We build end-of-line packing equipment for factories that make doors and flat-pack furniture. Their long cartons are too heavy and awkward to stack by hand all shift. They need a twin-arm overhead gantry palletizer that takes cartons from a conveyor and stacks them beside it. The two arms work together on one carton, or on two lying side by side.

Cartons rest on battens, both at the pick-up and between layers. The hall is indoors and dusty with cardboard. The site's fence closes on one end of the machine, and operators stay outside it.

We plan 60 machines a year at a works cost of €28,000 or less, with at most €8,000 of part-specific tooling. Our shop cuts, folds, welds, machines and paints metal. Suppliers nearby offer castings, forgings, extrusions, mouldings, gears, heat treatment, plating, cable sets and automation parts.

| Need | Target or limit |
|---|---|
| Payload | 50 kg on each arm, all in one lane at worst |
| Cartons | 1.2 to 2.0 m long, up to 400 mm wide, 250 mm high |
| Lanes | two, with 350 mm between them |
| Gap under a carton | 60 mm |
| Carton underside, above floor | 200 to 1,300 mm |
| Pick-up centre to stack centre | 2.3 m |
| Rate | 3 lifts a minute |
| Placing | within 10 mm |
| Floor space, machine running | 7.5 x 2.8 m |
| Headroom | 4.5 m |
| Mass | 1,600 kg |
| Floor | up to 15 mm out of level; site fits M16 anchors |
| Supply | 380 V, three-phase, 5 kW |
| Air temperature | 5 to 40 °C |
| Stopping | ISO 13849-1 PL d, a stop button at each end |
| Arms | hold when power fails; can be locked mechanically for service |

---

**Three lifts a minute with an off-centre carton**

With both arms fully loaded in one lane, a 400 mm carton starts 175 mm from the middle, so its centre lies 375 mm out. Each arm then sees 490 N x 0.375 m = 184 N·m of tilt.

A cycle may take 20 s. At worst it has four vertical moves of 1.2 m, two carries of 2.3 m and two short moves at the carton's ends. I limit every ramp to 2.5 m/s², so that a loose carton stays put. At 0.5 m/s lift and 1 m/s travel the cycle takes 4 x 2.6 + 2 x 2.7 + 2 x 0.4 = 16.6 s. At 0.4 and 0.8 m/s it takes 19.8 s, which leaves almost nothing for the sensors.

**Holding cardboard from below**

Squeezing the ends would need 981 N / (2 x 0.3) = 1.6 kN on each, which may crush a loosely packed carton. Suction needs a pump and a good seal on dusty board. The battens leave 60 mm, so each arm carries a bar 40 mm high that slides in under the carton's end.

The bar is 1,300 mm long and serves both lanes. The arm hangs between them. Each bar is set 65 mm toward the other arm, so its edge is 5 mm ahead of the arm's face.

**Two beams, with the arms between them**

On a single beam 100 mm wide, two guide rails could stand only about 50 mm apart. The 184 N·m would load them with a couple of 3.7 kN. Rails 700 mm apart on two beams see 263 N, and any play in the guides tilts the arm far less.

Two loaded arms put 981 x 2 x 375 / 700 = 1,051 N more on one beam than on the other. Over 6.23 m, a 200 x 100 x 6 tube (17.0 million mm⁴) sags 1.5 mm further. That moves the bars, 2 m below, by 4.2 mm. A tube 150 mm deep has half the stiffness and would give 8.5 mm, most of the 10 mm allowed.

**A portal at one end, the cabinet at the other**

A second portal would weigh about 275 kg: 5.6 m of tube at 36 kg/m, and 74 kg of plates. It would still need a cabinet beside it, which adds mass, floor space and cost. So the second support is a column of tube and sheet, 840 mm wide, with the electrics inside. The site's fence closes on its back, so the operator station and the cabinet door stay outside. The portal's posts stand 2,100 mm apart.

M16 levelling screws, 60 mm long, lift the feet up to 25 mm. The anchor holes are 18 mm.

**The whole arm rises**

A fixed mast with a slide on it would save headroom, but its lower end would always hang near the floor and hit the conveyor. I let the whole arm rise through its carriage. Raised, it reaches 3,954 mm.

The arm is a 6063 extrusion, 200 x 160 mm. Its back wall is 12 mm thick for the threads of rails and rack, and T-slots and end screw ports come with the section. At 120 arms a year one die replaces a welded arm with machined pads.

The carriage plate is 20 mm 6061 with a 340 mm wide opening for the arm. Only 105 mm remains on each side. The lift plate's cheeks are screwed down behind the opening, so the strips must carry the front rail's share of an off-centre carton past it, 490 x 725 / 700 = 508 N. Alone they would turn 2.5 mrad, or 5 mm at the bar. A rib 120 mm deep under each is 41 times as stiff as its strip. The lift plate stands through the opening, braced by two cheeks, with guide blocks 390 mm apart.

**One pinion for four axes**

Two travel belts would need two sets of pulleys and tensioners. One rack on the front beam serves both carriages, and the lifts use the same pinion: module 2, 30 teeth, 200 mm a turn.

- **Travel:** carriage, arm and load are about 204 kg by estimate. Accelerating them takes 204 x 2.5 = 510 N, or 16 N·m at the pinion. A 750 W servo (2.4 N·m) through 10:1 gives 23 N·m rated and 1 m/s.
- **Lift:** arm and load are about 132 kg, so the pinion needs 1,295 N x 31.8 mm = 41 N·m. A 1.5 kW servo (4.8 N·m) through 20:1 gives 90 N·m rated and 0.5 m/s. Its 8 N·m brake faces 2.1 N·m.

Each reducer's own bearings carry its pinion. A slotted plate and a jack screw set the backlash.

**Steel rack on an aluminium arm**

The lift rack is one 2 m length with a single dowel in its middle. With 20 K of change, rack and arm shift by about 0.2 mm at the last screw, and the screw holes have 0.3 mm on each side. The dowel hole is drilled and reamed through both pieces at assembly, so no distance between close fits has to match.

**Made without moulds**

At 60 a year the frame is sawn tube and laser-cut plate, welded. The saw takes 6 m, so each beam is spliced near the portal, where bending is low. The beam frame is stress relieved, and all its rail and rack seats are then milled in one set-up. Carriage and lift plates are milled from 25 mm plate. Brackets, trays and the door are cut and folded sheet. Only the extrusions need dies.

Rails, blocks, racks, reducers, servos, energy chains, sensors and cabinet devices are bought.

**Leads and stopping**

Five leads run to each carriage in an energy chain of 78 mm radius, 7.8 times the thickest lead. One more lead goes down each arm in an upright chain.

The two stop buttons and the fence gate act on a two-channel safety relay. The drives ramp down, which takes 0.4 s from full travel speed. After 0.5 s torque goes off and two contactors in series open. Either contactor also cuts the brakes' supply, so the lifts are clamped.

**Building and servicing it**

Portal and column are levelled first. The beam frame is lowered on and bolted. Rails, rack, blocks and carriages follow, then the arms from above, the drives, the chains and the wired backplate. An arm that stands just clear of the lift blocks reaches about 4.8 m, so fitting it or drawing it out needs more height than the 4.5 m hall gives. Can you allow 4.8 m plus a hoist over one spot on the beams for this? If not, a way to tilt the arm out, which the model doesn't have, has to be worked out before release.

For service, a 25 mm C45 pin goes through the lift plate into one of five slots in the arm. If the drive pushed at its peak, the pin would see 8.4 kN x 42 mm / 1,523 mm³ = 232 MPa. A switch bars the lift unless the pin is parked.

**Check against the brief**

| Target | Verdict |
|---|---|
| Payload | met by calculation: lift 52 of 90 N·m while speeding up; with all of it in one lane, each bar sees 490 N x 260 mm / 12,400 mm³ = 10 MPa, and its alloy yields at about 160 |
| Cartons | met: the bars carry from 135 to 650 mm each side of the middle, the carriages close to 590 mm for short cartons, and a raised carton's top, at 1,510 + 250 = 1,760 mm, passes under the beams at 1,912 mm |
| Lanes | met: the arm's widest fitting reaches 148 mm from the middle, and the lanes start at 175 mm |
| Gap | met: 40 mm bar |
| Carton underside | missed at the top: the bars reach 130 to 1,510 mm between limit switches, but on their way back they clear a 250 mm high carton only if its underside is below 1,220 mm; a rise 100 mm longer, which the model doesn't have, would reach 1,610 mm against 1,300 + 250 + 40 = 1,590 mm, but the lift chain passes the edge of the carriage plate's opening by only 20 mm, and how to keep its links from swinging into the plate over that rise has to be worked out |
| Centre distance | met: about 2.67 m with 2.0 m cartons |
| Rate | 16.6 s calculated; to be tested |
| Placing | beams 4.2 mm, carriage about 1.5 mm by estimate; to be tested |
| Floor space | met: 6.82 x 2.39 m |
| Headroom | met in use: 3.95 m, or 4.05 m with the longer rise; missed while an arm is fitted or drawn out: about 4.8 m |
| Mass | met: about 1,400 kg, to be weighed |
| Floor | met: 25 mm of levelling, 18 mm anchor holes |
| Supply | 380 V met; the two lifts need 1.6 kW at their pinions while speeding up, draw to be tested |
| Temperature | steel rack and rails on the aluminium arm, and cabinet cooling: to be tested |
| Dust | the guide blocks have wipers, the pinions guards and the cabinet a filter fan; how often racks and filters need cleaning has to be found by trial |
| Stopping | a button at each end; PL d to be validated |
| Holding and locking | met for the lifts: brake 3.9 times the load; pin below C45's 305 MPa yield; missed for the travels |
| Cost, tooling | not costed, which has to be done before release; served by the shared rack and pinion, the cabinet column and having dies only for extrusions |

I accept these trade-offs:

- An open cabinet door stretches the length to about 7.5 m.
- There is no cross slide or wrist, so cartons keep their direction and lane.
- If the lift rack's screws lost all friction, the drive's peak would press the dowel on the arm with 7,070 N / (6 x 7.4 mm) = 159 MPa. In a 12 mm wall the alloy yields at about 160.

One I don't accept: the travels have no holding brakes, so a carriage can coast to its buffer if the mains fail, and if the two part, their carton can fall on someone clearing the stoppage. Both travel motors need holding brakes, at some cost and length, and the control and drives need enough stored power to ramp both carriages down together before the brakes grip, so that the carton stays on the bars. How the second travel chain keeps clear of its trays while its carriage stands at the beams' end has to be worked out with them.

The model below still lacks the brakes and the stored power. Release waits for both, for the longer rise, for a way to fit and draw out the arms, for the costing, and for a trial in which the mains are cut at full travel speed with a loose carton on the bars.

design.py (build123d, millimetres) builds the pieces and their assembly, and ends with product, the parts list, where each made piece names the folder of its shop programs. Its other words: bodies: what moves as one, the first standing still; joins: how the copies of a body hold; joints: a tree, each at 0 in the pose drawn; stops: copies that meet at the end of a range; loops: pins that close a linkage; couples: gears, screws, belts and cables; cables: drawn only; order: each copy with the way it comes from, and how far; show: about six seconds of the product at work; carries: the load of its use; yearly: how many are made in a year; spec: the ratings, loads, sizes and flows of such a product; drives: what moves each axis; tools: tool points with their payload; tolerances: datums, sizes and fits that matter, by piece. Part 1 of 4:

FILE: design.py
"""Twin-arm overhead gantry palletizer: two beams on a portal and a cabinet column, two carriages, two lift arms."""

import math
from collections import defaultdict
from contextlib import contextmanager

from build123d import *


# ---------------------------------------------------------------- sizes: frame
SPAN = 6500
PORTAL_X, COLUMN_X = -SPAN / 2, SPAN / 2
TUBE, NARROW, WALL, TUBE_R = 200, 100, 6, 12  # EN 10219 tubes 200 x 200 and 200 x 100
BASE_T, CAP_T, GUSSET_T = 20, 6, 10
VENT, ANCHOR = 6.5, 18  # the holes for the site's M16 anchors stand empty

PORTAL_TOP, POST_Y = 1880, 1050
POST_L, CROSS_L = PORTAL_TOP - BASE_T - CAP_T, 2 * POST_Y - TUBE
POST_BASE, POST_LEVEL, POST_ANCHOR = 290, 115, 122
POST_LEVELS = [(x, y) for x in (-POST_LEVEL, POST_LEVEL) for y in (-POST_LEVEL, POST_LEVEL)]
POST_ANCHORS = [(0, 0), (POST_ANCHOR, 0), (0, POST_ANCHOR), (-POST_ANCHOR, 0), (0, -POST_ANCHOR)]
SADDLE_X, SADDLE_L, SADDLE_W, SADDLE_T = PORTAL_X + 30, 300, 930, 20
SADDLE_GUSSET, SADDLE_GUSSET_Y = (75, 95), 405
FOOT_X, FOOT_L, FOOT_W, FOOT_T = PORTAL_X + 60, 220, 880, 12
FOOT_BOLTS = [(x, y) for x in (-78, 78) for y in (-410, -205, 205, 410)]
FOOT_DOWELS = [(-78, 0), (78, 0)]

COLUMN_TOP, COLUMN_W = 2120, 840
COLUMN_BACK, COLUMN_FACE = COLUMN_X - TUBE / 2, COLUMN_X + TUBE / 2
COLUMN_POST_Y, COLUMN_POST_L = (COLUMN_W - NARROW) / 2, COLUMN_TOP - BASE_T - CAP_T
OPENING_W, OPENING_H = COLUMN_W - 2 * NARROW, COLUMN_POST_L - TUBE
COLUMN_BASE, COLUMN_BASE_X = (260, 1040), COLUMN_X + 5
COLUMN_LEVELS = [(x, y) for x in (-60, 60) for y in (-470, 470)]
COLUMN_ANCHORS = [(x, y) for x in (-105, 0, 105) for y in (-470, 470)]  # all outside the cabinet
COLUMN_GUSSET, COLUMN_GUSSET_Y = (32, 155), 400
SILL = (50, 100, 4, 8)  # depth, height, wall, corner
SHEET_T, SHEET_X = 2, COLUMN_BACK + TUBE_R  # back sheet
FAN_CUT, FAN_PITCH, FAN_Z, OUTLET_Z = 125, 138, 220, 1800  # the fan's nuts lie above the sill

BEAM_Y, BEAM_BOTTOM = 330, PORTAL_TOP + SADDLE_T + FOOT_T
BEAM_Z, BEAM_TOP = BEAM_BOTTOM + TUBE / 2, BEAM_BOTTOM + TUBE
FLANGE_W, FLANGE_H, FLANGE_T = 180, 216, 20
FLANGE_BOLTS = [(x, y) for x in (-72, 72) for y in (-72, 0, 72)]
LEDGE_L = 150  # flanges and pads are faced after welding; each beam rests on the column by its ledge
BEAM_END = COLUMN_BACK - 2 * FLANGE_T
BEAM_L, STUB_L = 6000, 400  # the saw takes 6 m, so each beam is spliced near the portal
# The pads go on as raw bar. The welded beam frame is stress relieved, and all seats and threads of rails and rack are then cut in one
# set-up on a long-bed mill; the program for one length of pad is repeated along the bed
# The pads' tapped holes and dowel holes end in the tube's wall, where they are left out
PAD_X, PAD_L, PAD_COUNT = -2960, 1500, 4
PAD_T, SHOULDER, PAD_OUT = 10, 4, 18
STOP_L, STOP_W, STOP_H, STOP_PAD_T, STOP_PITCH = 60, 76, 70, 15, 40
STOP_PAD_L = 40  # shorter than its stop, so that the cutter of the seats runs out in front of it
STOP_FACES = (PAD_X - 5, PAD_X + PAD_COUNT * PAD_L + 5)
BUFFER_D = BUFFER_L = 40

# ---------------------------------------------------------------- sizes: guides and drives
RAIL_W, RAIL_H, RAIL_PITCH, RAIL_END = 23, 22, 60, 20  # size 25 profile rail
RAIL_Y, TRAVEL_RAIL_HOLES, LIFT_RAIL_HOLES = 350, 100, 39
BLOCK_W, BLOCK_H, BLOCK_L, BLOCK_PITCH = 48, 36, 84, 35
SINK_M6 = 6.5
MODULE, TEETH, FELT_TEETH, LEAD, PRESSURE_ANGLE, BACKLASH = 2, 30, 18, 200, 20, 0.1  # LEAD: travel for one turn
TOOTH_PITCH = LEAD / TEETH
HELIX = math.degrees(math.acos(math.pi * MODULE / TOOTH_PITCH))
SLANT = -math.tan(math.radians(HELIX))  # right-handed racks, left-handed pinions
PINION_R, FELT_R = LEAD / math.tau, FELT_TEETH * TOOTH_PITCH / math.tau
RACK_L, RACK, RACK_PITCH, RACK_SINK, RACK_HOLE, RACK_LINE = 1000, 24, 125, 7, 8, 22  # holes and pitch line from its back
RACK_BACK, RACK_SEAT = 34, 18  # from the front rail's middle; the teeth overhang the seat, so that a worn felt pinion drops clear
RACK_CHAMFER, RACK_PIN, RACK_PIN_L, RACK_PIN_PITCH = 2, 6, 32, 500  # two dowels in each length of the travel rack
# The lift rack is one length. Its shoulder lines it up, and one dowel in its middle is the fixed point of steel rack and aluminium arm
TRAVEL_RACK_L, LIFT_RACK_L = PAD_COUNT * PAD_L, 2000
PINION_FACE, PINION_L, PINION_HUB, HUB_FILLET, PINION_CLEAR, PINION_SINK, QUENCH_R = 24, 54, 44, 1.5, 2, (32, 7), 0.5
SHAFT_D, SHAFT_L, COLLAR_L, KEY, KEY_L, KEYWAY_TO = 22, 58, 12, 6, 36, 13.8  # DIN 6885 key 6 x 6
WASHER_D, WASHER_T = 30, 6
PILOT_D, REDUCER_PCD, REDUCER = 80, 100, 90
REDUCER_PLATE, REDUCER_PLATE_T, SLOT_PITCH, SLOT_L, PINION_HOLE = (140, 160), 12, 108, 13, 90
ANGLE_AXIS, ANGLE_REACH, INLINE_L = 65, 115, 150
TRAVEL_RATIO, LIFT_RATIO = 10, 20
MOTOR_SHAFT_D, MOTOR_SHAFT_L, PLUG_L = 19, 35, 55
TRAVEL_MOTOR = dict(side=80, length=150, pilot=70, pcd=90, screw=6, flange=8, sockets=(92, 132))
LIFT_MOTOR = dict(side=100, length=205, pilot=95, pcd=115, screw=8, flange=10, sockets=(156, 191))
JACK_BLOCK, JACK_GAP, JACK_PITCH, JACK_H = (50, 20, 20), 10, 32, 7

# ---------------------------------------------------------------- sizes: carriage
NEAR_X, FAR_X = 700, -630
CARRIAGES = ((1, NEAR_X, 1), (2, FAR_X, -1))  # number, place, and the way along X that its outer side looks
SEAT_Z = BEAM_TOP + PAD_T
DECK_L, DECK_W, DECK_T = 550, 760, 20
DECK_UNDER = SEAT_Z + BLOCK_H
DECK_Z = DECK_UNDER + DECK_T
BLOCK_X = 180
LAND_H, DECK_LAND = 3, (140, 16)  # milled datum edges of the guide blocks
RIB_X, RIB_L, RIB_H, RIB_END, RIB_TAPER, RIB_T = 185, 540, 120, 40, 100, 20  # ribs under the carriage plate, between the beams
RIB_SCREW_YS, SINK_M8 = range(-250, 251, 100), 9
PITCH_LINE_Y = -RAIL_Y + RACK_BACK + RACK_LINE
PINION_Y = PITCH_LINE_Y + PINION_R
FELT_X, FELT_Z = 100, 2120
HOLDER_SPIGOT, HOLDER_FLANGE, HOLDER_PITCH = 44, (68, 6), 58  # holder of the lift's felt pinion
GUARD, GUARD_T, GUARD_RELIEF, GUARD_LIP, GUARD_GAP, GUARD_PITCH = (256, 68, 41), 2, 6, 30, 3, 164  # guard of the travel pinion
GUARD_Y = PITCH_LINE_Y + MODULE + GUARD_GAP + GUARD[1] / 2
FENCE, FENCE_X, FENCE_Z, FENCE_PITCH, FENCE_SCREW_OFF = (226, 27, 71), 44, 2207, 120, 16  # guard of the lift pinion
FENCE_FOOT = FENCE[1] / 2 + GUARD_RELIEF
SHELF, SHELF_PITCH, SHELF_POST_D, SHELF_POST_L = (240, 150, 8), (210, 126), 16, 125
WINDOW_W, WINDOW_FRONT = 340, -100
# A travel flag meets the outermost switch first: home, then the limit, then the overtravel switch that backs it up
SWITCH_XS, SWITCH_Y, SWITCH_NOSE, SWITCH_L, SWITCH_GAP = (185, 215, 245), 303, 14, 50, 2  # set by their threads
TRAVEL_FLAG = (280, 16, BLOCK_H + PAD_T - SWITCH_NOSE - SWITCH_GAP)
RUN_OUT = 230  # from the limit switch to the buffer; every stop ramps at 2.5 m/s2, which a loose carton bears, and takes 200 from 1 m/s
BOX_AT, BOX, BOX_PITCH, BOX_HOLE = (220, 200), (84, 110, 55), 90, 40  # junction box
TOW_X, TOW_Y, TOW_W, TOW_T, TOW_PITCH = 240, 360, 70, 6, 36
BRACKET_T, BRACKET_R, BRACKET_W, BRACKET_FOOT, BRACKET_X, BRACKET_PITCH = 6, 6, 70, 52, 222, 40
CHAIN_POST_H, SENSOR_POST_H, SENSOR_H, SENSOR_OFF = 222, 56, 38, 18
BUMPER_Y = 200

# ---------------------------------------------------------------- sizes: arm and lift
ARM_W, ARM_D, ARM_L, ARM_WALL, ARM_BACK_WALL, ARM_PLATE_T = 200, 160, 2370, 6, 12, 12  # walls
BAR_W, BAR_H, BAR_L, BAR_TOP, BAR_X, BAR_SLOT_PITCH, BAR_SCREW_Y = 80, 40, 1300, 160, 65, 40, 115
ARM_Z = BAR_TOP + ARM_PLATE_T
ARM_PORTS = [(x, y) for x in (-86, 86) for y in (-48, 48)]
TONGUE_W = 130
SLOT_Y, SLOT_MOUTH, SLOT_LIP, SLOT_W, SLOT_DEPTH = -25, 8.2, 4, 20, 12  # 8 mm T-slot
LIFT_RAIL_X, LIFT_RAIL_Z, LIFT_RACK_Z, ARM_STOCK = 85, ARM_Z + 25, 510, 1
LIFT_RACK_BACK = -PINION_R - RACK_LINE
LIFT_Y, LIFT_PLATE_W, LIFT_PLATE_Z, LIFT_AXIS_Z = ARM_D / 2 + BLOCK_H, 270, (1930, 2420), 2280
LIFT_BACK = LIFT_Y + DECK_T
LIFT_BLOCK_Z, LIFT_LAND_IN = (1985, 2375), 30  # each land reaches that far inward of its blocks' middle
CHEEK_X, CHEEK_L, CHEEK_H, CHEEK_TOE, CHEEK_T = 120, 180, 222, 28, 20
CHEEK_FOOT_SCREWS, CHEEK_FOOT_DOWEL, CHEEK_BACK_SCREWS, CHEEK_BACK_DOWEL, CHEEK_JACK = (45, 105, 160), 75, (35, 140, 195), 67, 9
LIFT_UP, PAYLOAD_KG = 1400, 50
LIFT_DOWN = ARM_Z + ARM_L - LIFT_PLATE_Z[1] - BUFFER_L
LIFT_STOP, LIFT_STOP_PITCH = (60, 44, 66), 30
LIFT_STOP_Z = LIFT_PLATE_Z[0] - BUFFER_L - LIFT_UP - LIFT_STOP[0] / 2
# The lift's switches, from below: home, the limit of rising, the limit of lowering
LIFT_SWITCH_X, LIFT_SWITCH_Z, LIFT_FLAG_Z = 40, (1950, 1980, 2400), (600, 2460)  # each limit trips 50 before its buffer
LIFT_FLAG, LIFT_FLAG_PITCH = (60, 16, BLOCK_H - SWITCH_NOSE - SWITCH_GAP), 36
LOCK_X, LOCK_Z, LOCK_STEP, LOCK_D, LOCK_STROKE = 10, 2050, 350, 25, 46  # service lock
LOCK_SPIGOT, LOCK_FLANGE, LOCK_BODY, LOCK_PITCH = 36, (72, 8), (50, 50), 60
LOCK_FLATS, LOCK_CATCH_Z = (46, 28), 36  # across and length; the catch stands on one flat and the switch on the other
LOCK_TIP, LOCK_KNOB, LOCK_SLOT, LOCK_MARK, LOCK_MARK_X = -DECK_T - 6, (36, 20), (32, 26), (20, 3, 0.5), 60
LOCK_KEYWAY, LOCK_POCKET, LOCK_GAUGE, LOCK_SWITCH_GAP = (6.2, 3), 7, (48, 3), 1  # width and depth; depth; length and depth of the switch's flat
CATCH_D, CATCH_THREAD_L, CATCH_OUT, CATCH_STROKE, CATCH_PITCH = 6, 10, 7, 4, 1.5
FOOT_BOX, FOOT_BOX_Z, FOOT_BOX_PITCH = (70, 55, 28), 215, 50
FOOT_LEAD_Y, FOOT_LEAD_HOLE = -(ARM_D + FOOT_BOX[2]) / 2, 12
EYE_Z, CLIP_Z, ARM_CABLE_D, ARM_CABLE_OFF = 470, 515, 10, 16
BAR_CORE, BAR_WALL = 14, 4
PACK_SENSOR_YS, PACK_SENSOR, PACK_WINDOW, PACK_PITCH = (-250, 250), (44, 10, 32), (52, 12), 28  # inside the bar

# ---------------------------------------------------------------- sizes: energy chains and tray
LINK, CHAIN_H, CHAIN_W, CHAIN_END, CHAIN_BASE, CHAIN_HOLES = 65, 50, 80, 60, 5, 40
LINK_H, LINK_EYE, LINK_PIN, LINK_SHOULDER, LINK_WALL, LINK_PLAY = 46, 40, 18, 16, 9, 0.2
LINK_STOP, HALF_PITCH = 50, LINK / 2
COMB_L, COMB_T, COMB_TOP, COMB_PITCH = 12, 4, -7, 12
TURN_ENDS = [(45, 0), (30.24, 6.84), (17.19, 17.19), (6.84, 30.24)]  # first and last bend of the turn, as it rolls on a quarter link at a time
CHAIN_GAP = LINK * (1 + math.sqrt(2))
LIFT_LINKS, LIFT_CHAIN_Z, LIFT_CHAIN_HOLES = (22, 4), 1094, (28, 50)
CHAIN_POST_X = ARM_W / 2 + CHAIN_GAP
CHAIN_FIXED_Z = LIFT_CHAIN_Z + (LIFT_LINKS[0] - LIFT_LINKS[1]) * LINK
TRAVEL_LINKS, LANES = (22, 16), {1: 468, -1: 562}  # travel chains and their tray
TRAY_L, TRAY_W, TRAY_H, TRAY_T, TRAY_X, TRAY_Y = 2080, 200, 50, 2, 30, 524
TRAY_FLOOR = DECK_Z - CHAIN_H - CHAIN_GAP
TRAY_ARM_X, TRAY_SCREW_Y, TRAY_ARM = 750, (515, 610), (40, 12)
TRAY_STUD_X, TRAY_STUD_Y, STOP_LEAD_Y = TRAY_L / 2 - 60, 464, 617
LOOM_ACROSS, LOOM_LAYERS = (-25, -14, -2, 11, 23), {1: 20, -1: 7}  # of each lead from its lane's middle; of each loom above the tray's floor
CLAMP, CLAMP_X, CLAMP_PITCH = (16, 100, 30), TRAY_L / 2 - 15, 84

# ---------------------------------------------------------------- sizes: door and cabinet
DOOR_W, DOOR_H, DOOR_DEPTH, DOOR_T, DOOR_R, DOOR_BOTTOM, GASKET_T = 680, 1835, 32, 2, 2, 100, 3
DOOR_X, DOOR_Z = COLUMN_FACE + GASKET_T + DOOR_DEPTH, DOOR_BOTTOM + DOOR_H / 2
DOOR_RELIEF, GASKET_FREE = 6, 4.5
PANE, PANE_T, PANE_R, PANE_Z = (410, 490), 6, 35, 1495
PANE_LAP, PANE_STUD_OUT, PANE_HOLE, PANE_STUD_L = 35, 20, 7, 20  # the pane lies behind the door on flush studs, with room to expand
LATCH_Z, LATCH_IN, LATCH_HOLE, LATCH_REACH = (575, 1480), 17, 12.5, 38
HINGE_AT, HINGE_Z, DOOR_SWING = (COLUMN_FACE + 13, DOOR_W / 2 + 10), (400, 1650), 141  # hinges
BOSS_L, PANEL_T, PANEL_W, PANEL_Z = 12, 4, 590, (330, 1700)
PANEL_X = SHEET_X + SHEET_T + BOSS_L + PANEL_T
PANEL_SCREWS = [(y, z) for y in (-278, 278) for z in (350, 1025, 1680)]
DIN_L, DIN_Y, DIN_PITCH = 340, -70, 150
LOGIC_Z, POWER_Z, BREAKER_Z, TERMINAL_Z, DRIVE_Z = 1150, 900, 660, 440, 1470
DRIVE_H, DRIVE_D, DRIVE_PLUG_U, DRIVE_BUS, EAR, EAR_T = 180, 170, 13, 145, 16, 3
SCREWED = {  # piece: width, height, depth, places (y, z)
    "Travel drive": (55, DRIVE_H, DRIVE_D, [(-110, DRIVE_Z), (-30, DRIVE_Z)]),
    "Lift drive": (75, DRIVE_H, DRIVE_D, [(65, DRIVE_Z), (165, DRIVE_Z)]),
    "Braking resistor": (40, 165, 45, [(-185, DRIVE_Z), (-245, DRIVE_Z)]),
    "Mains filter": (60, 130, 75, [(180, BREAKER_Z)]),
}
SNAPPED = {  # piece: width, height, depth, poles, places (y, z)
    "Motion controller": (110, 100, 95, 8, [(-175, LOGIC_Z)]),
    "IO module": (36, 100, 75, 3, [(-100, LOGIC_Z), (-62, LOGIC_Z)]),
    "Safety relay": (45, 100, 115, 4, [(-5, LOGIC_Z)]),
    "Brake relay": (16, 80, 70, 2, [(45, LOGIC_Z), (65, LOGIC_Z)]),
    "Power supply": (55, 125, 115, 4, [(-195, POWER_Z), (-125, POWER_Z)]),
    "Distribution block": (48, 80, 75, 3, [(-70, POWER_Z)]),
    "Contactor": (45, 80, 90, 4, [(-20, POWER_Z), (55, POWER_Z)]),
    "Control breaker": (36, 85, 70, 2, [(-195, BREAKER_Z), (-125, BREAKER_Z)]),
    "Earth block": (80, 56, 64, 10, [(-57, BREAKER_Z)]),
    "Main breaker": (54, 85, 70, 3, [(20, BREAKER_Z)]),
    "Terminal strip": (300, 56, 48, 24, [(DIN_Y, TERMINAL_Z)]),
}
LOOM_XS, LOOM_Z, LOOM_HOLE, LEAD_HOLE = (COLUMN_X - 35, COLUMN_X + 35), 1830, 50, 32
LOOM_LEADS = {144: 7, 72: 10, -72: 10, 0: 10, -144: 7}  # angle in the grommet: diameter; the chains bend none to less than 7.5 diameters
LOOM_BORES = [(d, 11 * math.cos(math.radians(a)), 11 * math.sin(math.radians(a))) for a, d in LOOM_LEADS.items()]
CORE_LEAD_D = 5  # in the grommet's middle: the trays' earth, or the far stop button's lead
CONNECTOR, CONNECTOR_FLANGE, CONNECTOR_SCREWS, SOCKET_H, HOOD_H = (52, 80), (60, 110, 4), (46, 96), 28, 80
STATION_BORES, SUPPLY_BORES = [(7, 0, -5), (6, 0, 5)], [(11, 0, 0)]
CONTROLS_X, STATION, STATION_Z, ISOLATOR, ISOLATOR_Z = COLUMN_X - 20, (130, 260, 60), 1400, (100, 130, 70), 1000
FAR_STOP, FAR_STOP_Z, LEAD_CLIP_YS, LEAD_CLIP_OFF = (72, 80, 55), 1300, (-750, -125, 500), (10, 5)  # second stop button, behind the portal
SIGNAL_Y, SIGNAL_ZS, SIGNAL_HOLE, SIGNAL_L = 125, (170, 230), 12.5, 12  # sockets for the fence's gate and the conveyor
EARTH_Y, EARTH_Z, STUD_FLANGE, STUD_L = 230, 300, 2, 12
LUG_T, LUG_BARREL, LUG_L = 1, 5.5, 22
MAINS_PLUG_D, MAINS_PLUG_AT = 64, (COLUMN_X - 140, 720)

# ---------------------------------------------------------------- fasteners
PITCH = {4: 0.7, 5: 0.8, 6: 1, 8: 1.25, 10: 1.5, 12: 1.75, 16: 2}
TAP_DRILL = {4: 3.3, 5: 4.2, 6: 5, 8: 6.8, 10: 8.5, 12: 10.2, 16: 14}
CLEAR = {4: 4.5, 5: 5.5, 6: 6.6, 8: 9, 10: 11, 12: 13.5, 16: 17.5}
COUNTERBORE = {4: 8, 5: 10, 6: 11, 8: 15, 10: 18, 12: 20}
CAP_HEAD = {4: 7, 5: 8.5, 6: 10, 8: 13, 10: 16, 12: 18}
HEX_KEY = {4: 3, 5: 4, 6: 5, 8: 6, 10: 8, 12: 10}
M8_DEPTH, DOWEL_DEPTH = 18, 16  # blind holes
BREAK, LEAD_IN = 0.5, 1  # chamfers
X, Y, Z = Vector(1, 0, 0), Vector(0, 1, 0), Vector(0, 0, 1)


# ================================================================ features
def four(dx, dy, at=(0, 0)):
    """The corners of a dx by dy pattern."""
    return [(at[0] + i * dx / 2, at[1] + j * dy / 2) for i in (-1, 1) for j in (-1, 1)]


def on_circle(pcd):
    return four(pcd / math.sqrt(2), pcd / math.sqrt(2))


def row(first, pitch, count):
    return [first + pitch * k for k in range(count)]


def level(z):
    return Plane.XY.offset(z)


def slab(xs, ys, zs, mode=Mode.ADD):
    with Locations((min(xs), min(ys), min(zs))):
        Box(abs(xs[1] - xs[0]), abs(ys[1] - ys[0]), abs(zs[1] - zs[0]), align=Align.MIN, mode=mode)


def centred(size):
    return -size / 2, size / 2


def rod(d, z0, z1, spots=((0, 0),), plane=Plane.XY, mode=Mode.ADD):
    with Locations(*(plane.location * Pos(x, y, min(z0, z1)) for x, y in spots)):
        Cylinder(d / 2, abs(z1 - z0), align=(Align.CENTER, Align.CENTER, Align.MIN), mode=mode)


def holes(plane, spots, d, depth):
    rod(d, -depth, 0, spots, plane, Mode.SUBTRACT)


def blind_tapped(plane, spots, d, depth):
    holes(plane, spots, d, depth)
    holes(plane, spots, TAP_DRILL[d], depth + 3 * PITCH[d])


def counterbored(plane, spots, d, sink, depth):
    holes(plane, spots, CLEAR[d], depth)
    holes(plane, spots, COUNTERBORE[d], sink)


def countersunk(plane, spots, d):
    """ISO 10642 seats: 2.24 d at 90 degrees."""
    with Locations(*(plane.location * Pos(x, y) for x, y in spots)):
        CounterSinkHole(CLEAR[d] / 2, 1.12 * d, counter_sink_angle=90)


def plate(length, width, thickness, corner=3):
    extrude(rounded(length, width, corner), thickness)


def rounded(length, width, corner, at=(0, 0)):
    with BuildSketch() as outline:
        with Locations(at):
            RectangleRounded(length, width, corner)
    return outline.sketch


def oblongs(plane, spots, length, width, depth, turn=0):
    """Round-ended slots, sunk into a face."""
    with BuildSketch(plane) as outline:
        with Locations(*spots):
            SlotOverall(length, width, rotation=turn)
    extrude(outline.sketch, -depth, mode=Mode.SUBTRACT)


def outline_of(points, corner=0, plane=Plane.XY):
    with BuildSketch(plane) as outline:
        area = sum(a[0] * b[1] - b[0] * a[1] for a, b in zip(points, [*points[1:], points[0]]))
        Polygon(*(points if area > 0 else points[::-1]), align=None)
        if corner:
            fillet(outline.vertices(), corner)
    return outline.sketch


def spun(profile):
    """Revolves (radius, z) points about Z."""
    revolve(outline_of(profile, plane=Plane.XZ), Axis.Z)


def hexagon(across, z0, z1, mode=Mode.ADD):
    with BuildSketch(level(z0)) as section:
        RegularPolygon(across / 2, 6, major_radius=False)
    extrude(section.sketch, z1 - z0, mode=mode)


def tube(w, h, length, wall=WALL, corner=TUBE_R):
    with BuildSketch() as section:
        RectangleRounded(w, h, corner)
        RectangleRounded(w - 2 * wall, h - 2 * wall, corner - wall, mode=Mode.SUBTRACT)
    extrude(section.sketch, length)


def side(normal, offset):
    """The face of a piece that looks along +-X or +-Y, with its second axis along Z."""
    return Plane(normal * offset, Z.cross(normal), normal)


# ================================================================ portal
def make_post_base():
    with BuildPart() as p:
        plate(POST_BASE, POST_BASE, BASE_T, 10)
        holes(level(BASE_T), POST_LEVELS, 16, BASE_T)
        holes(level(BASE_T), POST_ANCHORS, ANCHOR, BASE_T)
    return p.part


def ear_holes(height):
    return [(0, way * (height + EAR) / 2) for way in (-1, 1)]


FAR_STOP_SCREWS = [(u, FAR_STOP_Z - BASE_T + v) for u, v in ear_holes(FAR_STOP[1])]  # either post takes the button
LEAD_CLIP_SCREWS = [(0, CROSS_L / 2 + y) for y in LEAD_CLIP_YS]


def make_portal_post():
    with BuildPart() as p:
        tube(TUBE, TUBE, POST_L)
        holes(side(-X, TUBE / 2), FAR_STOP_SCREWS, 4, WALL)
    return p.part


def make_post_cap():
    with BuildPart() as p:
        plate(TUBE, TUBE, CAP_T, TUBE_R)
    return p.part


def vented_tube(w, h, length, wall=WALL, corner=TUBE_R):
    with BuildPart() as p:
        tube(w, h, length, wall, corner)
        holes(side(-X, w / 2), [(0, length / 2)], VENT, wall)
    return p.part


def make_cross_member():
    with BuildPart() as p:
        add(vented_tube(TUBE, TUBE, CROSS_L))
        holes(side(-Y, TUBE / 2), LEAD_CLIP_SCREWS, 4, WALL)
    return p.part


def make_saddle():
    with BuildPart() as p:
        plate(SADDLE_L, SADDLE_W, SADDLE_T, 10)
        holes(level(SADDLE_T), [(x + FOOT_X - SADDLE_X, y) for x, y in FOOT_BOLTS], 16, SADDLE_T)
        holes(level(SADDLE_T), [(x + FOOT_X - SADDLE_X, y) for x, y in FOOT_DOWELS], 12, SADDLE_T)
    return p.part


def gusset(out, along):
    with BuildPart() as p:
        extrude(outline_of([(0, 0), (out, 0), (out, 12), (10, along), (0, along)]), GUSSET_T)
    return p.part


def make_saddle_gusset():
    return gusset(*SADDLE_GUSSET)


# ================================================================ cabinet column
def make_column_base():
    with BuildPart() as p:
        plate(*COLUMN_BASE, BASE_T, 10)
        holes(level(BASE_T), COLUMN_LEVELS, 16, BASE_T)
        holes(level(BASE_T), COLUMN_ANCHORS, ANCHOR, BASE_T)
    return p.part


# on the posts' sides: seats of the door's keeper pins, ways for the looms and leads, screws of the controls
KEEPER_X = DOOR_X - LATCH_IN - LATCH_REACH
KEEPER_SEATS = [(COLUMN_X - KEEPER_X, z - BASE_T) for z in LATCH_Z]
LOOM_WAYS = [(COLUMN_X - x, LOOM_Z - BASE_T) for x in LOOM_XS]
LEAD_WAYS = [(COLUMN_X - CONTROLS_X, z - BASE_T) for z in (STATION_Z, ISOLATOR_Z)]
CONTROL_SCREWS = [(u, z + v) for (u, z), size in zip(LEAD_WAYS, (STATION, ISOLATOR)) for _, v in ear_holes(size[1])]
CONTROL_SCREWS += [spot for way in LOOM_WAYS for spot in four(*CONNECTOR_SCREWS, way)]


def make_front_post():
    with BuildPart() as p:
        tube(TUBE, NARROW, COLUMN_POST_L)
        holes(side(Y, NARROW / 2), KEEPER_SEATS, 8, WALL)
        holes(side(Y, NARROW / 2), [(0, COLUMN_POST_L / 2)], VENT, WALL)
    return p.part


def make_rear_post():
    with BuildPart() as p:
        tube(TUBE, NARROW, COLUMN_POST_L)
        outside = side(Y, NARROW / 2)
        holes(outside, LOOM_WAYS, LOOM_HOLE, NARROW)
        holes(outside, LEAD_WAYS, LEAD_HOLE, NARROW)
        holes(outside, CONTROL_SCREWS, 4, WALL)
    return p.part


def make_column_head():
    return vented_tube(TUBE, TUBE, OPENING_W)


def make_sill():
    return vented_tube(SILL[0], SILL[1], OPENING_W, *SILL[2:])


def make_column_top():
    with BuildPart() as p:
        plate(TUBE, COLUMN_W, CAP_T, TUBE_R)
    return p.part


def make_column_gusset():
    return gusset(*COLUMN_GUSSET)


def make_column_pad():
    with BuildPart() as p:
        plate(FLANGE_W, FLANGE_H, FLANGE_T, 5)
        holes(level(FLANGE_T), FLANGE_BOLTS, 12, FLANGE_T)
    return p.part


FAN_SCREWS = [spot for z in (FAN_Z, OUTLET_Z) for spot in four(FAN_PITCH, FAN_PITCH, (0, z - BASE_T))]


def make_back_sheet():
    with BuildPart() as p:
        slab(centred(OPENING_W), (0, OPENING_H), (0, SHEET_T))
        for z in (FAN_Z, OUTLET_Z):
            extrude(rounded(FAN_CUT, FAN_CUT, 2, (0, z - BASE_T)), SHEET_T, mode=Mode.SUBTRACT)
        holes(level(SHEET_T), FAN_SCREWS, CLEAR[4], SHEET_T)
        holes(level(SHEET_T), [(SIGNAL_Y, z - BASE_T) for z in SIGNAL_ZS], SIGNAL_HOLE, SHEET_T)
    return p.part


DIN_ROWS = (LOGIC_Z, POWER_Z, BREAKER_Z, TERMINAL_Z)
DIN_SCREWS = [(y, z) for z in DIN_ROWS for y in row(DIN_Y - DIN_PITCH, DIN_PITCH, 3)]
DEVICE_SCREWS = [(y, z + v) for _, h, _, spots in SCREWED.values() for y, z in spots for _, v in ear_holes(h)]
PANEL_THREADS = DIN_SCREWS + DEVICE_SCREWS


def make_backplate():
    with BuildPart() as p:
        extrude(rounded(PANEL_W, PANEL_Z[1] - PANEL_Z[0], 5, (0, sum(PANEL_Z) / 2)), -PANEL_T)
        holes(Plane.XY, PANEL_SCREWS, CLEAR[8], PANEL_T)
        holes(Plane.XY, PANEL_THREADS, 4, PANEL_T)
    return p.part


def flange(normal, reach, width, height, thickness, radius):
    """Folds up one edge of a sheet that lies on z = 0; reach is to the flange's outside."""
    with BuildSketch(Plane(Z.cross(normal) * width / 2, normal, normal.cross(Z))) as section:
        with Locations((reach - radius - thickness, radius + thickness)):
            Circle(radius + thickness)
            Circle(radius, mode=Mode.SUBTRACT)
            Rectangle(radius + thickness, radius + thickness, align=(Align.MIN, Align.MAX), mode=Mode.INTERSECT)
        with Locations((reach, radius + thickness)):
            Rectangle(thickness, height - radius - thickness, align=(Align.MAX, Align.MIN))
    extrude(section.sketch, width, dir=normal.cross(Z))


STUDS_W, STUDS_H = (size + 2 * PANE_STUD_OUT for size in PANE)
PANE_STUDS = four(STUDS_W, STUDS_H) + four(STUDS_W, STUDS_H / 3) + [(0, v) for v in centred(STUDS_H)]
DOOR_STUDS = [(u, v + PANE_Z - DOOR_Z) for u, v in PANE_STUDS]


def make_door():
    with BuildPart() as p:
        bend = DOOR_R + DOOR_T
        slab(centred(DOOR_W - 2 * bend), centred(DOOR_H - 2 * DOOR_RELIEF), (0, DOOR_T))
        slab(centred(DOOR_W - 2 * DOOR_RELIEF), centred(DOOR_H - 2 * bend), (0, DOOR_T))
        for way in (-1, 1):
            flange(X * way, DOOR_W / 2, DOOR_H - 2 * DOOR_RELIEF, DOOR_DEPTH, DOOR_T, DOOR_R)
            flange(Y * way, DOOR_H / 2, DOOR_W - 2 * DOOR_RELIEF, DOOR_DEPTH, DOOR_T, DOOR_R)
        extrude(door_opening(), DOOR_T, mode=Mode.SUBTRACT)
        holes(level(DOOR_T), DOOR_STUDS, 5, DOOR_T)
        holes(side(X, DOOR_W / 2), [(z - DOOR_Z, LATCH_IN) for z in LATCH_Z], LATCH_HOLE, DOOR_T)
    return p.part


def make_door_corner():
    """Closes the relief between two flanges, so that the gasket is pressed all round."""
    with BuildPart() as p:
        slab(centred(DOOR_RELIEF), centred(DOOR_RELIEF), (0, DOOR_DEPTH))
    return p.part


def door_opening():
    return rounded(*PANE, PANE_R, (0, PANE_Z - DOOR_Z))


def make_window():
    with BuildPart() as p:
        plate(*(size + 2 * PANE_LAP for size in PANE), PANE_T, 10)
        holes(level(PANE_T), PANE_STUDS, PANE_HOLE, PANE_T)
    return p.part


# ================================================================ beams
def make_beam_tube():
    with BuildPart() as p:
        tube(NARROW, TUBE, BEAM_L)
    return p.part


def make_beam_stub():
    with BuildPart() as p:
        tube(NARROW, TUBE, STUB_L)
    return p.part


def make_beam_cap():
    with BuildPart() as p:
        plate(NARROW, TUBE, CAP_T, TUBE_R)
    return p.part


def make_beam_flange():
    with BuildPart() as p:
        plate(FLANGE_W, FLANGE_H, FLANGE_T, 5)
        holes(level(FLANGE_T), FLANGE_BOLTS, CLEAR[12], FLANGE_T)
        holes(level(FLANGE_T), [(0, 0)], 40, FLANGE_T)  # vents the beam
    return p.part


def make_beam_ledge():
    with BuildPart() as p:
        slab((0, LEDGE_L), centred(FLANGE_W), (0, FLANGE_T))
    return p.part


def make_beam_foot():
    with BuildPart() as p:
        plate(FOOT_L, FOOT_W, FOOT_T, 10)
        holes(level(FOOT_T), FOOT_BOLTS, CLEAR[16], FOOT_T)
        holes(level(FOOT_T), FOOT_DOWELS, 12, FOOT_T)
    return p.part


PAD_RAIL_HOLES = [(x, 0) for x in row(RAIL_PITCH / 2, RAIL_PITCH, PAD_L // RAIL_PITCH)]
PAD_RACK_HOLES = [(x, RACK_BACK + RACK_HOLE) for x in row(RACK_PITCH / 2, RACK_PITCH, PAD_L // RACK_PITCH)]
PAD_RACK_PINS = [(x, RACK_BACK + RACK_HOLE) for x in row(RACK_PIN_PITCH / 2, RACK_PIN_PITCH, PAD_L // RACK_PIN_PITCH)]


def make_drive_pad():
    """Seats of the front rail and the rack, with one rib between them as the shoulder of both."""
    with BuildPart() as p:
        slab((0, PAD_L), (-PAD_OUT, RACK_BACK + RACK_SEAT), (-PAD_T, 0))
        slab((0, PAD_L), (RAIL_W / 2, RACK_BACK), (0, SHOULDER))
        holes(Plane.XY, PAD_RAIL_HOLES + PAD_RACK_HOLES, 6, PAD_T)
        holes(Plane.XY, PAD_RACK_PINS, RACK_PIN, PAD_T)
    return p.part


def make_rail_pad():
    """It has no shoulder: the rear rail is set parallel to the front one by a dial, and then tightened."""
    with BuildPart() as p:
        slab((0, PAD_L), (-PAD_OUT, PAD_OUT), (-PAD_T, 0))
        holes(Plane.XY, PAD_RAIL_HOLES, 6, PAD_T)
    return p.part


STOP_SCREWS = [(0, y) for y in centred(STOP_PITCH)]
STOP_BUFFER_H = DECK_UNDER + DECK_T / 2 - BEAM_TOP - STOP_PAD_T
STOP_GRIP = 37


def make_stop_pad():
    with BuildPart() as p:
        slab(centred(STOP_PAD_L), centred(STOP_W), (0, STOP_PAD_T))
        holes(level(STOP_PAD_T), STOP_SCREWS, 12, STOP_PAD_T)
    return p.part


def make_end_stop():
    with BuildPart() as p:
        slab(centred(STOP_L), centred(STOP_W), (0, STOP_H))
        counterbored(level(STOP_H), STOP_SCREWS, 12, STOP_H - STOP_GRIP, STOP_H)
        blind_tapped(side(X, STOP_L / 2), [(0, STOP_BUFFER_H)], 8, M8_DEPTH)
    return p.part


def make_travel_flag():
    with BuildPart() as p:
        slab(centred(TRAVEL_FLAG[0]), centred(TRAVEL_FLAG[1]), (0, TRAVEL_FLAG[2]))
    return p.part


TRAY_ARM_Y = (BEAM_Y + NARROW / 2, TRAY_Y + TRAY_W / 2)
TRAY_ARM_HOLES = [(y - TRAY_ARM_Y[0], 0) for y in TRAY_SCREW_Y]


def make_tray_arm():
    with BuildPart() as p:
        slab((0, TRAY_ARM_Y[1] - TRAY_ARM_Y[0]), centred(TRAY_ARM[0]), (-TRAY_ARM[1], 0))
        holes(Plane.XY, TRAY_ARM_HOLES, 6, TRAY_ARM[1])
    return p.part


def chain_anchor(x, hand):
    """Where the first pivot of a carriage's travel chain lies in the tray."""
    return x + hand * (TOW_X + CHAIN_END / 2 - (TRAVEL_LINKS[0] - TRAVEL_LINKS[1]) * LINK)


TRAY_SCREWS = [(x, y - TRAY_Y) for x in (-TRAY_ARM_X, TRAY_ARM_X) for y in TRAY_SCREW_Y]
TRAY_CHAIN_HOLES = [(chain_anchor(x, hand) - hand * CHAIN_END / 2 - TRAY_X, LANES[hand] - TRAY_Y + v)
                    for _, x, hand in CARRIAGES for v in centred(CHAIN_HOLES)]
TRAY_HOLES = TRAY_SCREWS + TRAY_CHAIN_HOLES + [(CLAMP_X, LANES[-1] - TRAY_Y + v) for v in centred(CLAMP_PITCH)]


def make_tray():
    with BuildPart() as p:
        slab(centred(TRAY_L), centred(TRAY_W - 4 * TRAY_T), (0, TRAY_T))
        for way in (-1, 1):
            flange(Y * way, TRAY_W / 2, TRAY_L, TRAY_H, TRAY_T, TRAY_T)
        holes(level(TRAY_T), TRAY_HOLES, CLEAR[6], TRAY_T)
    return p.part


# ================================================================ carriage; both hands share its pieces
TRAVEL_BLOCKS = four(2 * BLOCK_X, 2 * RAIL_Y)
SHELF_POSTS = four(*SHELF_PITCH, (0, PINION_Y))
JACK_Y = REDUCER_PLATE[1] / 2 + JACK_GAP + JACK_BLOCK[1] / 2
JACK_SCREWS = [(x, 0) for x in centred(JACK_PITCH)]
GUARD_ROW = PINION_Y + SHELF_PITCH[1] / 2 - GUARD_Y
GUARD_HOLES = {CLEAR[6]: [(x, GUARD_ROW) for x in centred(GUARD_PITCH)], 14: [(x, GUARD_ROW) for x in centred(SHELF_PITCH[0])]}  # its screws; the posts' heads
DECK_CHEEK_SCREWS = [(x, LIFT_BACK + u) for x in (-CHEEK_X, CHEEK_X) for u in CHEEK_FOOT_SCREWS]
DECK_DOWELS = [(x, LIFT_BACK + CHEEK_FOOT_DOWEL) for x in (-CHEEK_X, CHEEK_X)]
DECK_RIB_SCREWS = [(x, y) for x in (-RIB_X, RIB_X) for y in RIB_SCREW_YS]
DECK_DATUM = BLOCK_W / 2 - RAIL_Y  # the front blocks lie against it; the rear ones are tightened where their rail puts them


def block_screws(blocks):
    return [spot for at in blocks for spot in four(BLOCK_PITCH, BLOCK_PITCH, at)]


def both_hands(spots):
    return [(hand * x, y) for hand in (-1, 1) for x, y in spots]


DECK_SWITCHES = both_hands([(x, SWITCH_Y) for x in SWITCH_XS])
DECK_THREADS = {
    4: both_hands([(BOX_AT[0], BOX_AT[1] + v) for v in centred(BOX_PITCH)]),  # junction box
    6: [(x, PINION_Y + JACK_Y) for x, _ in JACK_SCREWS] + [(x, GUARD_Y + y) for x, y in GUARD_HOLES[CLEAR[6]]]  # jack block, guard, brackets, tow plate
       + both_hands([(BRACKET_X, SLOT_Y + v) for v in centred(BRACKET_PITCH)] + [(TOW_X + u, TOW_Y) for u in centred(TOW_PITCH)]),
    8: four(SLOT_PITCH, SLOT_PITCH, (0, PINION_Y)),  # reducer plate
    10: both_hands([(FELT_X, PITCH_LINE_Y + FELT_R)])}  # felt axle and lubricator


def deck_outline():
    return rounded(DECK_L, DECK_W, 10)


def deck_window():
    rear = LIFT_BACK + 1
    return rounded(WINDOW_W, rear - WINDOW_FRONT, 12, (0, (rear + WINDOW_FRONT) / 2))


def make_carriage_plate():
    with BuildPart() as p:
        extrude(deck_outline(), DECK_T)
        for way in (-1, 1):
            slab((way * (DECK_L / 2 - DECK_LAND[0]), way * DECK_L / 2), (DECK_DATUM, DECK_DATUM + DECK_LAND[1]), (-LAND_H, 0))
        top = level(DECK_T)
        extrude(deck_window(), DECK_T, mode=Mode.SUBTRACT)
        counterbored(top, block_screws(TRAVEL_BLOCKS), 6, SINK_M6, DECK_T)
        counterbored(top, DECK_RIB_SCREWS, 8, SINK_M8, DECK_T)
        holes(top, [(0, PINION_Y)], PINION_HOLE, DECK_T)
        holes(top, both_hands([BOX_AT]), BOX_HOLE, DECK_T)
        holes(top, SHELF_POSTS, CLEAR[6], DECK_T)
        holes(top, DECK_CHEEK_SCREWS, CLEAR[8], DECK_T)
        holes(top, DECK_DOWELS, 8, DECK_T)
        holes(top, DECK_SWITCHES, 12, DECK_T)  # M12 x 1
        for d, spots in DECK_THREADS.items():
            holes(top, spots, d, DECK_T)
        for way in (-1, 1):
            blind_tapped(side(X * way, DECK_L / 2), [(-BUMPER_Y, DECK_T / 2)], 8, M8_DEPTH)
    return p.part


RIB_SEAT, RIB_THREADS = side(-Y, 0), [(y, RIB_T / 2) for y in RIB_SCREW_YS]


def make_deck_rib():
    """Bridges the arm's window, so that the plate neither lets the arm swing nor rolls the blocks on their rails."""
    end, knee = RIB_L / 2, RIB_L / 2 - RIB_TAPER
    with BuildPart() as p:
        extrude(outline_of([(-end, 0), (end, 0), (end, RIB_END), (knee, RIB_H), (-knee, RIB_H), (-end, RIB_END)]), RIB_T)
        blind_tapped(RIB_SEAT, RIB_THREADS, 8, M8_DEPTH)
    return p.part


def on_lift_plate(x, z):
    """The lift plate's own coordinates: along the lift from the pinion, then across."""
    return z - LIFT_AXIS_Z, x


LIFT_BLOCKS = [on_lift_plate(x, z) for x in (-LIFT_RAIL_X, LIFT_RAIL_X) for z in LIFT_BLOCK_Z]
LIFT_CHEEK_SCREWS = [on_lift_plate(x, DECK_Z + v) for x in (-CHEEK_X, CHEEK_X) for v in CHEEK_BACK_SCREWS]
LIFT_DOWELS = [on_lift_plate(x, DECK_Z + CHEEK_BACK_DOWEL) for x in (-CHEEK_X, CHEEK_X)]
LIFT_SWITCHES = [on_lift_plate(LIFT_SWITCH_X, z) for z in LIFT_SWITCH_Z]
LIFT_FELT, LOCK_AT = on_lift_plate(FELT_R - PINION_R, FELT_Z), on_lift_plate(LOCK_X, LOCK_Z)
LOCK_SCREWS, HOLDER_SCREWS = [(u, 0) for u in centred(LOCK_PITCH)], [(0, v) for v in centred(HOLDER_PITCH)]
FENCE_SCREWS = [on_lift_plate(FENCE_X + FENCE_SCREW_OFF, FENCE_Z + u) for u in centred(FENCE_PITCH)]
LIFT_BORES = {LOCK_SPIGOT: LOCK_AT, HOLDER_SPIGOT: LIFT_FELT}
LIFT_THREADS = {5: [(x + u, y + v) for (x, y), spots in ((LOCK_AT, LOCK_SCREWS), (LIFT_FELT, HOLDER_SCREWS)) for u, v in spots],
                6: FENCE_SCREWS, 8: four(SLOT_PITCH, SLOT_PITCH)}
LIFT_PLATE_ENDS = [side(X * way, abs(z - LIFT_AXIS_Z)) for way, z in zip((-1, 1), LIFT_PLATE_Z)]
LIFT_LAND_W = 2 * LIFT_RAIL_X - BLOCK_W  # a land stands between each pair of blocks, and sets their distance
LIFT_LANDS = [(end - LIFT_AXIS_Z, z + way * LIFT_LAND_IN - LIFT_AXIS_Z) for end, z, way in zip(LIFT_PLATE_Z, LIFT_BLOCK_Z, (1, -1))]
CHEEK_JACK_AT = (CHEEK_JACK, LIFT_AXIS_Z - DECK_Z)
CHEEK_SEATS = [(side(-Y, 0), [(u, CHEEK_T / 2) for u in CHEEK_FOOT_SCREWS], [(CHEEK_FOOT_DOWEL, CHEEK_T / 2)]),  # face, screws, dowel
               (side(-X, 0), [(-v, CHEEK_T / 2) for v in CHEEK_BACK_SCREWS], [(-CHEEK_BACK_DOWEL, CHEEK_T / 2)])]


def lift_plate_outline():
    low, high = (z - LIFT_AXIS_Z for z in LIFT_PLATE_Z)
    return rounded(high - low, LIFT_PLATE_W, 5, ((low + high) / 2, 0))


def make_lift_plate():
    with BuildPart() as p:
        extrude(lift_plate_outline(), DECK_T)
        for land in LIFT_LANDS:
            slab(land, centred(LIFT_LAND_W), (-LAND_H, 0))
        top = level(DECK_T)
        counterbored(top, block_screws(LIFT_BLOCKS), 6, SINK_M6, DECK_T)
        holes(top, [(0, 0)], PINION_HOLE, DECK_T)
        for d, spot in LIFT_BORES.items():
            holes(top, [spot], d, DECK_T)
        holes(top, LIFT_CHEEK_SCREWS, CLEAR[8], DECK_T)
        holes(top, LIFT_DOWELS, 8, DECK_T)
        holes(top, LIFT_SWITCHES, 12, DECK_T + LAND_H)  # M12 x 1
        for d, spots in LIFT_THREADS.items():
            holes(top, spots, d, DECK_T)
        for end in LIFT_PLATE_ENDS:
            blind_tapped(end, [(0, DECK_T / 2)], 8, M8_DEPTH)
    return p.part


def make_cheek():
    with BuildPart() as p:
        extrude(outline_of([(0, 0), (CHEEK_L, 0), (CHEEK_L, CHEEK_TOE), (CHEEK_TOE, CHEEK_H), (0, CHEEK_H)]), CHEEK_T)
        holes(level(CHEEK_T), [(70, 75)], 50, CHEEK_T)
        holes(level(CHEEK_T), [CHEEK_JACK_AT], 6, CHEEK_T)
        for face, threads, dowel in CHEEK_SEATS:
            blind_tapped(face, threads, 8, M8_DEPTH)
            holes(face, dowel, 8, DOWEL_DEPTH)
    return p.part

def make_reducer_plate():
    with BuildPart() as p:
        plate(*REDUCER_PLATE, REDUCER_PLATE_T, 5)
        holes(level(REDUCER_PLATE_T), [(0, 0)], PILOT_D, REDUCER_PLATE_T)
        counterbored(Plane.XY.reverse(), on_circle(REDUCER_PCD), 6, SINK_M6, REDUCER_PLATE_T)
        with BuildSketch():
            with Locations(*four(SLOT_PITCH, SLOT_PITCH)):
                SlotOverall(SLOT_L, CLEAR[8], rotation=90)
        extrude(amount=REDUCER_PLATE_T, mode=Mode.SUBTRACT)
    return p.part


def make_jack_block():
    with BuildPart() as p:
        slab(centred(JACK_BLOCK[0]), centred(JACK_BLOCK[1]), (0, JACK_BLOCK[2]))
        holes(level(JACK_BLOCK[2]), JACK_SCREWS, CLEAR[6], JACK_BLOCK[2])
        holes(side(Y, JACK_BLOCK[1] / 2), [(0, JACK_H)], 6, JACK_BLOCK[1])
    return p.part


def helical_wheel(teeth, backlash):
    """Left-handed involute teeth for the stock right-handed rack, PINION_FACE wide, with a tooth on +X at z = 0."""
    pitch_r = teeth * TOOTH_PITCH / math.tau
    angle = math.atan(math.tan(math.radians(PRESSURE_ANGLE)) / math.cos(math.radians(HELIX)))
    base_r, root_r, tip_r = pitch_r * math.cos(angle), pitch_r - 1.25 * MODULE, pitch_r + MODULE

    def half_tooth(r):
        roll = math.acos(min(base_r / r, 1))
        return (TOOTH_PITCH / 2 - backlash) / (2 * pitch_r) + math.tan(angle) - angle - math.tan(roll) + roll

    def polar(r, a):
        return r * math.cos(a), r * math.sin(a)

    radii = [root_r + (tip_r - root_r) * (k / 7) ** 1.3 for k in range(8)]
    step, edges = math.tau / teeth, []
    for a in row(0, step, teeth):
        up, down = ([Vector(polar(r, a + way * half_tooth(r))) for r in radii] for way in (-1, 1))
        edges += [Edge.make_spline(up), Edge.make_three_point_arc(up[-1], polar(tip_r, a), down[-1]), Edge.make_spline(down[::-1]),
                  Edge.make_three_point_arc(down[0], polar(root_r, a + step / 2), polar(root_r, a + step - half_tooth(root_r)))]
    twist = math.degrees(PINION_FACE * SLANT / pitch_r)
    return Solid.extrude_linear_with_rotation(Face(Wire(edges)), (0, 0, 0), (0, 0, PINION_FACE), twist)


def keyway_section():
    return rounded(KEYWAY_TO, KEY, QUENCH_R, (KEYWAY_TO / 2, 0))


def make_pinion():
    with BuildPart() as p:
        add(helical_wheel(TEETH, BACKLASH))
        with BuildSketch(Plane.XZ) as hub:
            with BuildLine():
                r = PINION_HUB / 2
                root = RadiusArc((r + HUB_FILLET, PINION_FACE), (r, PINION_FACE + HUB_FILLET), HUB_FILLET)
                Polyline(root @ 1, (r, PINION_L - LEAD_IN), (r - LEAD_IN, PINION_L), (0, PINION_L), (0, PINION_FACE), root @ 0)
            make_face()
        revolve(hub.sketch, Axis.Z)
        rod(SHAFT_D, 0, PINION_L, mode=Mode.SUBTRACT)
        rod(PINION_SINK[0], 0, PINION_SINK[1], mode=Mode.SUBTRACT)
        fillet(p.edges().filter_by(GeomType.CIRCLE).filter_by_position(Axis.Z, 1, PINION_SINK[1]).sort_by(SortBy.RADIUS)[-1], QUENCH_R)
        chamfer(p.edges().filter_by(GeomType.CIRCLE).group_by(Axis.Z)[-1].sort_by(SortBy.RADIUS)[0], BREAK)
        extrude(keyway_section(), PINION_L, mode=Mode.SUBTRACT)
    return p.part


def make_end_washer():
    with BuildPart() as p:
        rod(WASHER_D, 0, WASHER_T)
        chamfer(p.edges().filter_by(GeomType.CIRCLE).sort_by(Axis.Z)[-1], BREAK)
        countersunk(level(WASHER_T), [(0, 0)], 8)
    return p.part


def make_pinion_guard():
    """A pan that shuts the travel pinion and its felt in against the rack, and catches their grease; its lip lies under the carriage plate."""
    (length, depth, height), t = GUARD, GUARD_T
    width, back = length - 2 * GUARD_RELIEF, depth / 2 + GUARD_RELIEF
    with BuildPart() as lip:
        slab(centred(width), (back + t, back + GUARD_LIP), (0, t))
        flange(-Y, t - back, width, height / 2, t, t)
    with BuildPart() as p:
        slab(centred(length - 4 * t), centred(depth), (0, t))
        slab(centred(width), (0, back - 2 * t), (0, t))
        for way in (-1, 1):
            flange(X * way, length / 2, depth, height - t, t, t)
        flange(Y, back, width, height / 2, t, t)
        add(Pos(0, 0, height) * Rot(0, 180, 0) * lip.part)
        for d, spots in GUARD_HOLES.items():
            holes(level(height), spots, d, t)
    return p.part


def make_lift_guard():
    """A fence round the lift pinion and its felt, in the gap between lift plate and arm; z = 0 is the outside of its long wall."""
    (length, height, reach), t = FENCE, GUARD_T
    width = length - 2 * GUARD_RELIEF
    with BuildPart() as lip:
        flange(Y, FENCE_FOOT, width, GUARD_LIP, t, t)
    with BuildPart() as p:
        slab(centred(length - 4 * t), centred(height), (0, t))
        slab(centred(width), (0, FENCE_FOOT - 2 * t), (0, t))
        for way in (-1, 1):
            flange(X * way, length / 2, height, reach, t, t)
        add(Pos(0, 0, t) * Rot(0, 180, 0) * lip.part)
        holes(side(Y, FENCE_FOOT), [(u, -FENCE_SCREW_OFF) for u in centred(FENCE_PITCH)], CLEAR[6], t)
    return p.part


def make_shelf():
    with BuildPart() as p:
        plate(*SHELF, 8)
        holes(level(SHELF[2]), four(*SHELF_PITCH), CLEAR[6], SHELF[2])
    return p.part


SHELF_POST_THREAD = 16


def make_shelf_post():
    with BuildPart() as p:
        rod(SHELF_POST_D, 0, SHELF_POST_L)
        chamfer(p.edges().filter_by(GeomType.CIRCLE), BREAK)
        blind_tapped(level(SHELF_POST_L), [(0, 0)], 6, SHELF_POST_THREAD)
        blind_tapped(Plane.XY.reverse(), [(0, 0)], 6, SHELF_POST_THREAD)
    return p.part


def make_tow_plate():
    with BuildPart() as p:
        front, back = TOW_Y - 20, LANES[-1] + CHAIN_W / 2
        extrude(rounded(TOW_W, back - front, 6, (0, (front + back) / 2)), TOW_T)
        holes(level(TOW_T), [(u, TOW_Y) for u in centred(TOW_PITCH)] + [(0, y + v) for y in LANES.values() for v in centred(CHAIN_HOLES)], CLEAR[6], TOW_T)
    return p.part


BRACKET_SCREWS = [(BRACKET_X - CHAIN_POST_X, v) for v in centred(BRACKET_PITCH)]
CHAIN_POST_HOLES = [(0, CHAIN_FIXED_Z - DECK_Z - u) for u in LIFT_CHAIN_HOLES]


def bracket(height, d, spots):
    """An angle whose upright's outside lies on x = 0, with tapped holes in the upright."""
    with BuildPart() as p:
        slab((-BRACKET_FOOT, -BRACKET_R - BRACKET_T), centred(BRACKET_W), (0, BRACKET_T))
        flange(X, 0, BRACKET_W, height, BRACKET_T, BRACKET_R)
        holes(level(BRACKET_T), BRACKET_SCREWS, CLEAR[6], BRACKET_T)
        holes(side(X, 0), spots, d, BRACKET_T)
    return p.part


def make_chain_post():
    return bracket(CHAIN_POST_H, 6, CHAIN_POST_HOLES)


def make_sensor_bracket():
    """The first carriage's carries the sensor, off its middle, and the blank half of the second's is the target."""
    return bracket(SENSOR_POST_H, 12, [(SENSOR_OFF, SENSOR_H)])  # M12 x 1


SPIGOT_PLAY, PIN_PLAY = 0.04, 0.06


def felt_holder_profile():
    spigot, (rim, rim_t) = (HOLDER_SPIGOT - SPIGOT_PLAY) / 2, HOLDER_FLANGE
    return [(0, -DECK_T), (spigot - LEAD_IN, -DECK_T), (spigot, LEAD_IN - DECK_T), (spigot, 0), (rim / 2, 0), (rim / 2, rim_t - BREAK),
            (rim / 2 - BREAK, rim_t), (0, rim_t)]


def make_felt_holder():
    """Draws out rearward with the felt on it, while the arm stays in place."""
    top = level(HOLDER_FLANGE[1])
    with BuildPart() as p:
        spun(felt_holder_profile())
        holes(top, [(0, 0)], 10, HOLDER_FLANGE[1] + DECK_T)
        holes(top, HOLDER_SCREWS, CLEAR[5], HOLDER_FLANGE[1])
    return p.part


def lock_bush_profile():
    bore, spigot, (rim, rim_t), (body, body_l) = LOCK_D / 2, (LOCK_SPIGOT - SPIGOT_PLAY) / 2, LOCK_FLANGE, LOCK_BODY
    return [(bore, -DECK_T), (spigot - LEAD_IN, -DECK_T), (spigot, LEAD_IN - DECK_T), (spigot, 0), (rim / 2, 0), (rim / 2, rim_t),
            (body / 2, rim_t), (body / 2, body_l - LEAD_IN), (body / 2 - LEAD_IN, body_l), (bore, body_l)]


LOCK_SIDES = {CATCH_PITCH: side(-Y, LOCK_FLATS[0] / 2), 1: side(Y, LOCK_FLATS[0] / 2)}  # the catch's flat and the switch's, by the pitch of their M12 threads


def make_lock_bush():
    with BuildPart() as p:
        spun(lock_bush_profile())
        for way in (-1, 1):
            slab(centred(LOCK_BODY[0]), (way * LOCK_FLATS[0] / 2, way * LOCK_BODY[0]), (LOCK_BODY[1] - LOCK_FLATS[1], LOCK_BODY[1]), Mode.SUBTRACT)
        holes(level(LOCK_FLANGE[1]), LOCK_SCREWS, CLEAR[5], LOCK_FLANGE[1])
        for flat in LOCK_SIDES.values():
            holes(flat, [(0, LOCK_CATCH_Z)], 12, LOCK_FLATS[0] / 2)
    return p.part


def lock_pin_profile():
    r, (knob, knob_l) = (LOCK_D - PIN_PLAY) / 2, LOCK_KNOB
    neck = LOCK_BODY[1] + LOCK_STROKE + 2
    return [(0, LOCK_TIP), (r - 2, LOCK_TIP), (r, LOCK_TIP + 2), (r, neck),
            (knob / 2, neck), (knob / 2, neck + knob_l - 2), (knob / 2 - 2, neck + knob_l), (0, neck + knob_l)]


LOCK_POCKET_ZS = (LOCK_CATCH_Z, LOCK_CATCH_Z + LOCK_STROKE)  # parked, and in the arm
LOCK_GAUGE_ZS = (LOCK_CATCH_Z + 7, LOCK_CATCH_Z + 7 + LOCK_GAUGE[0])
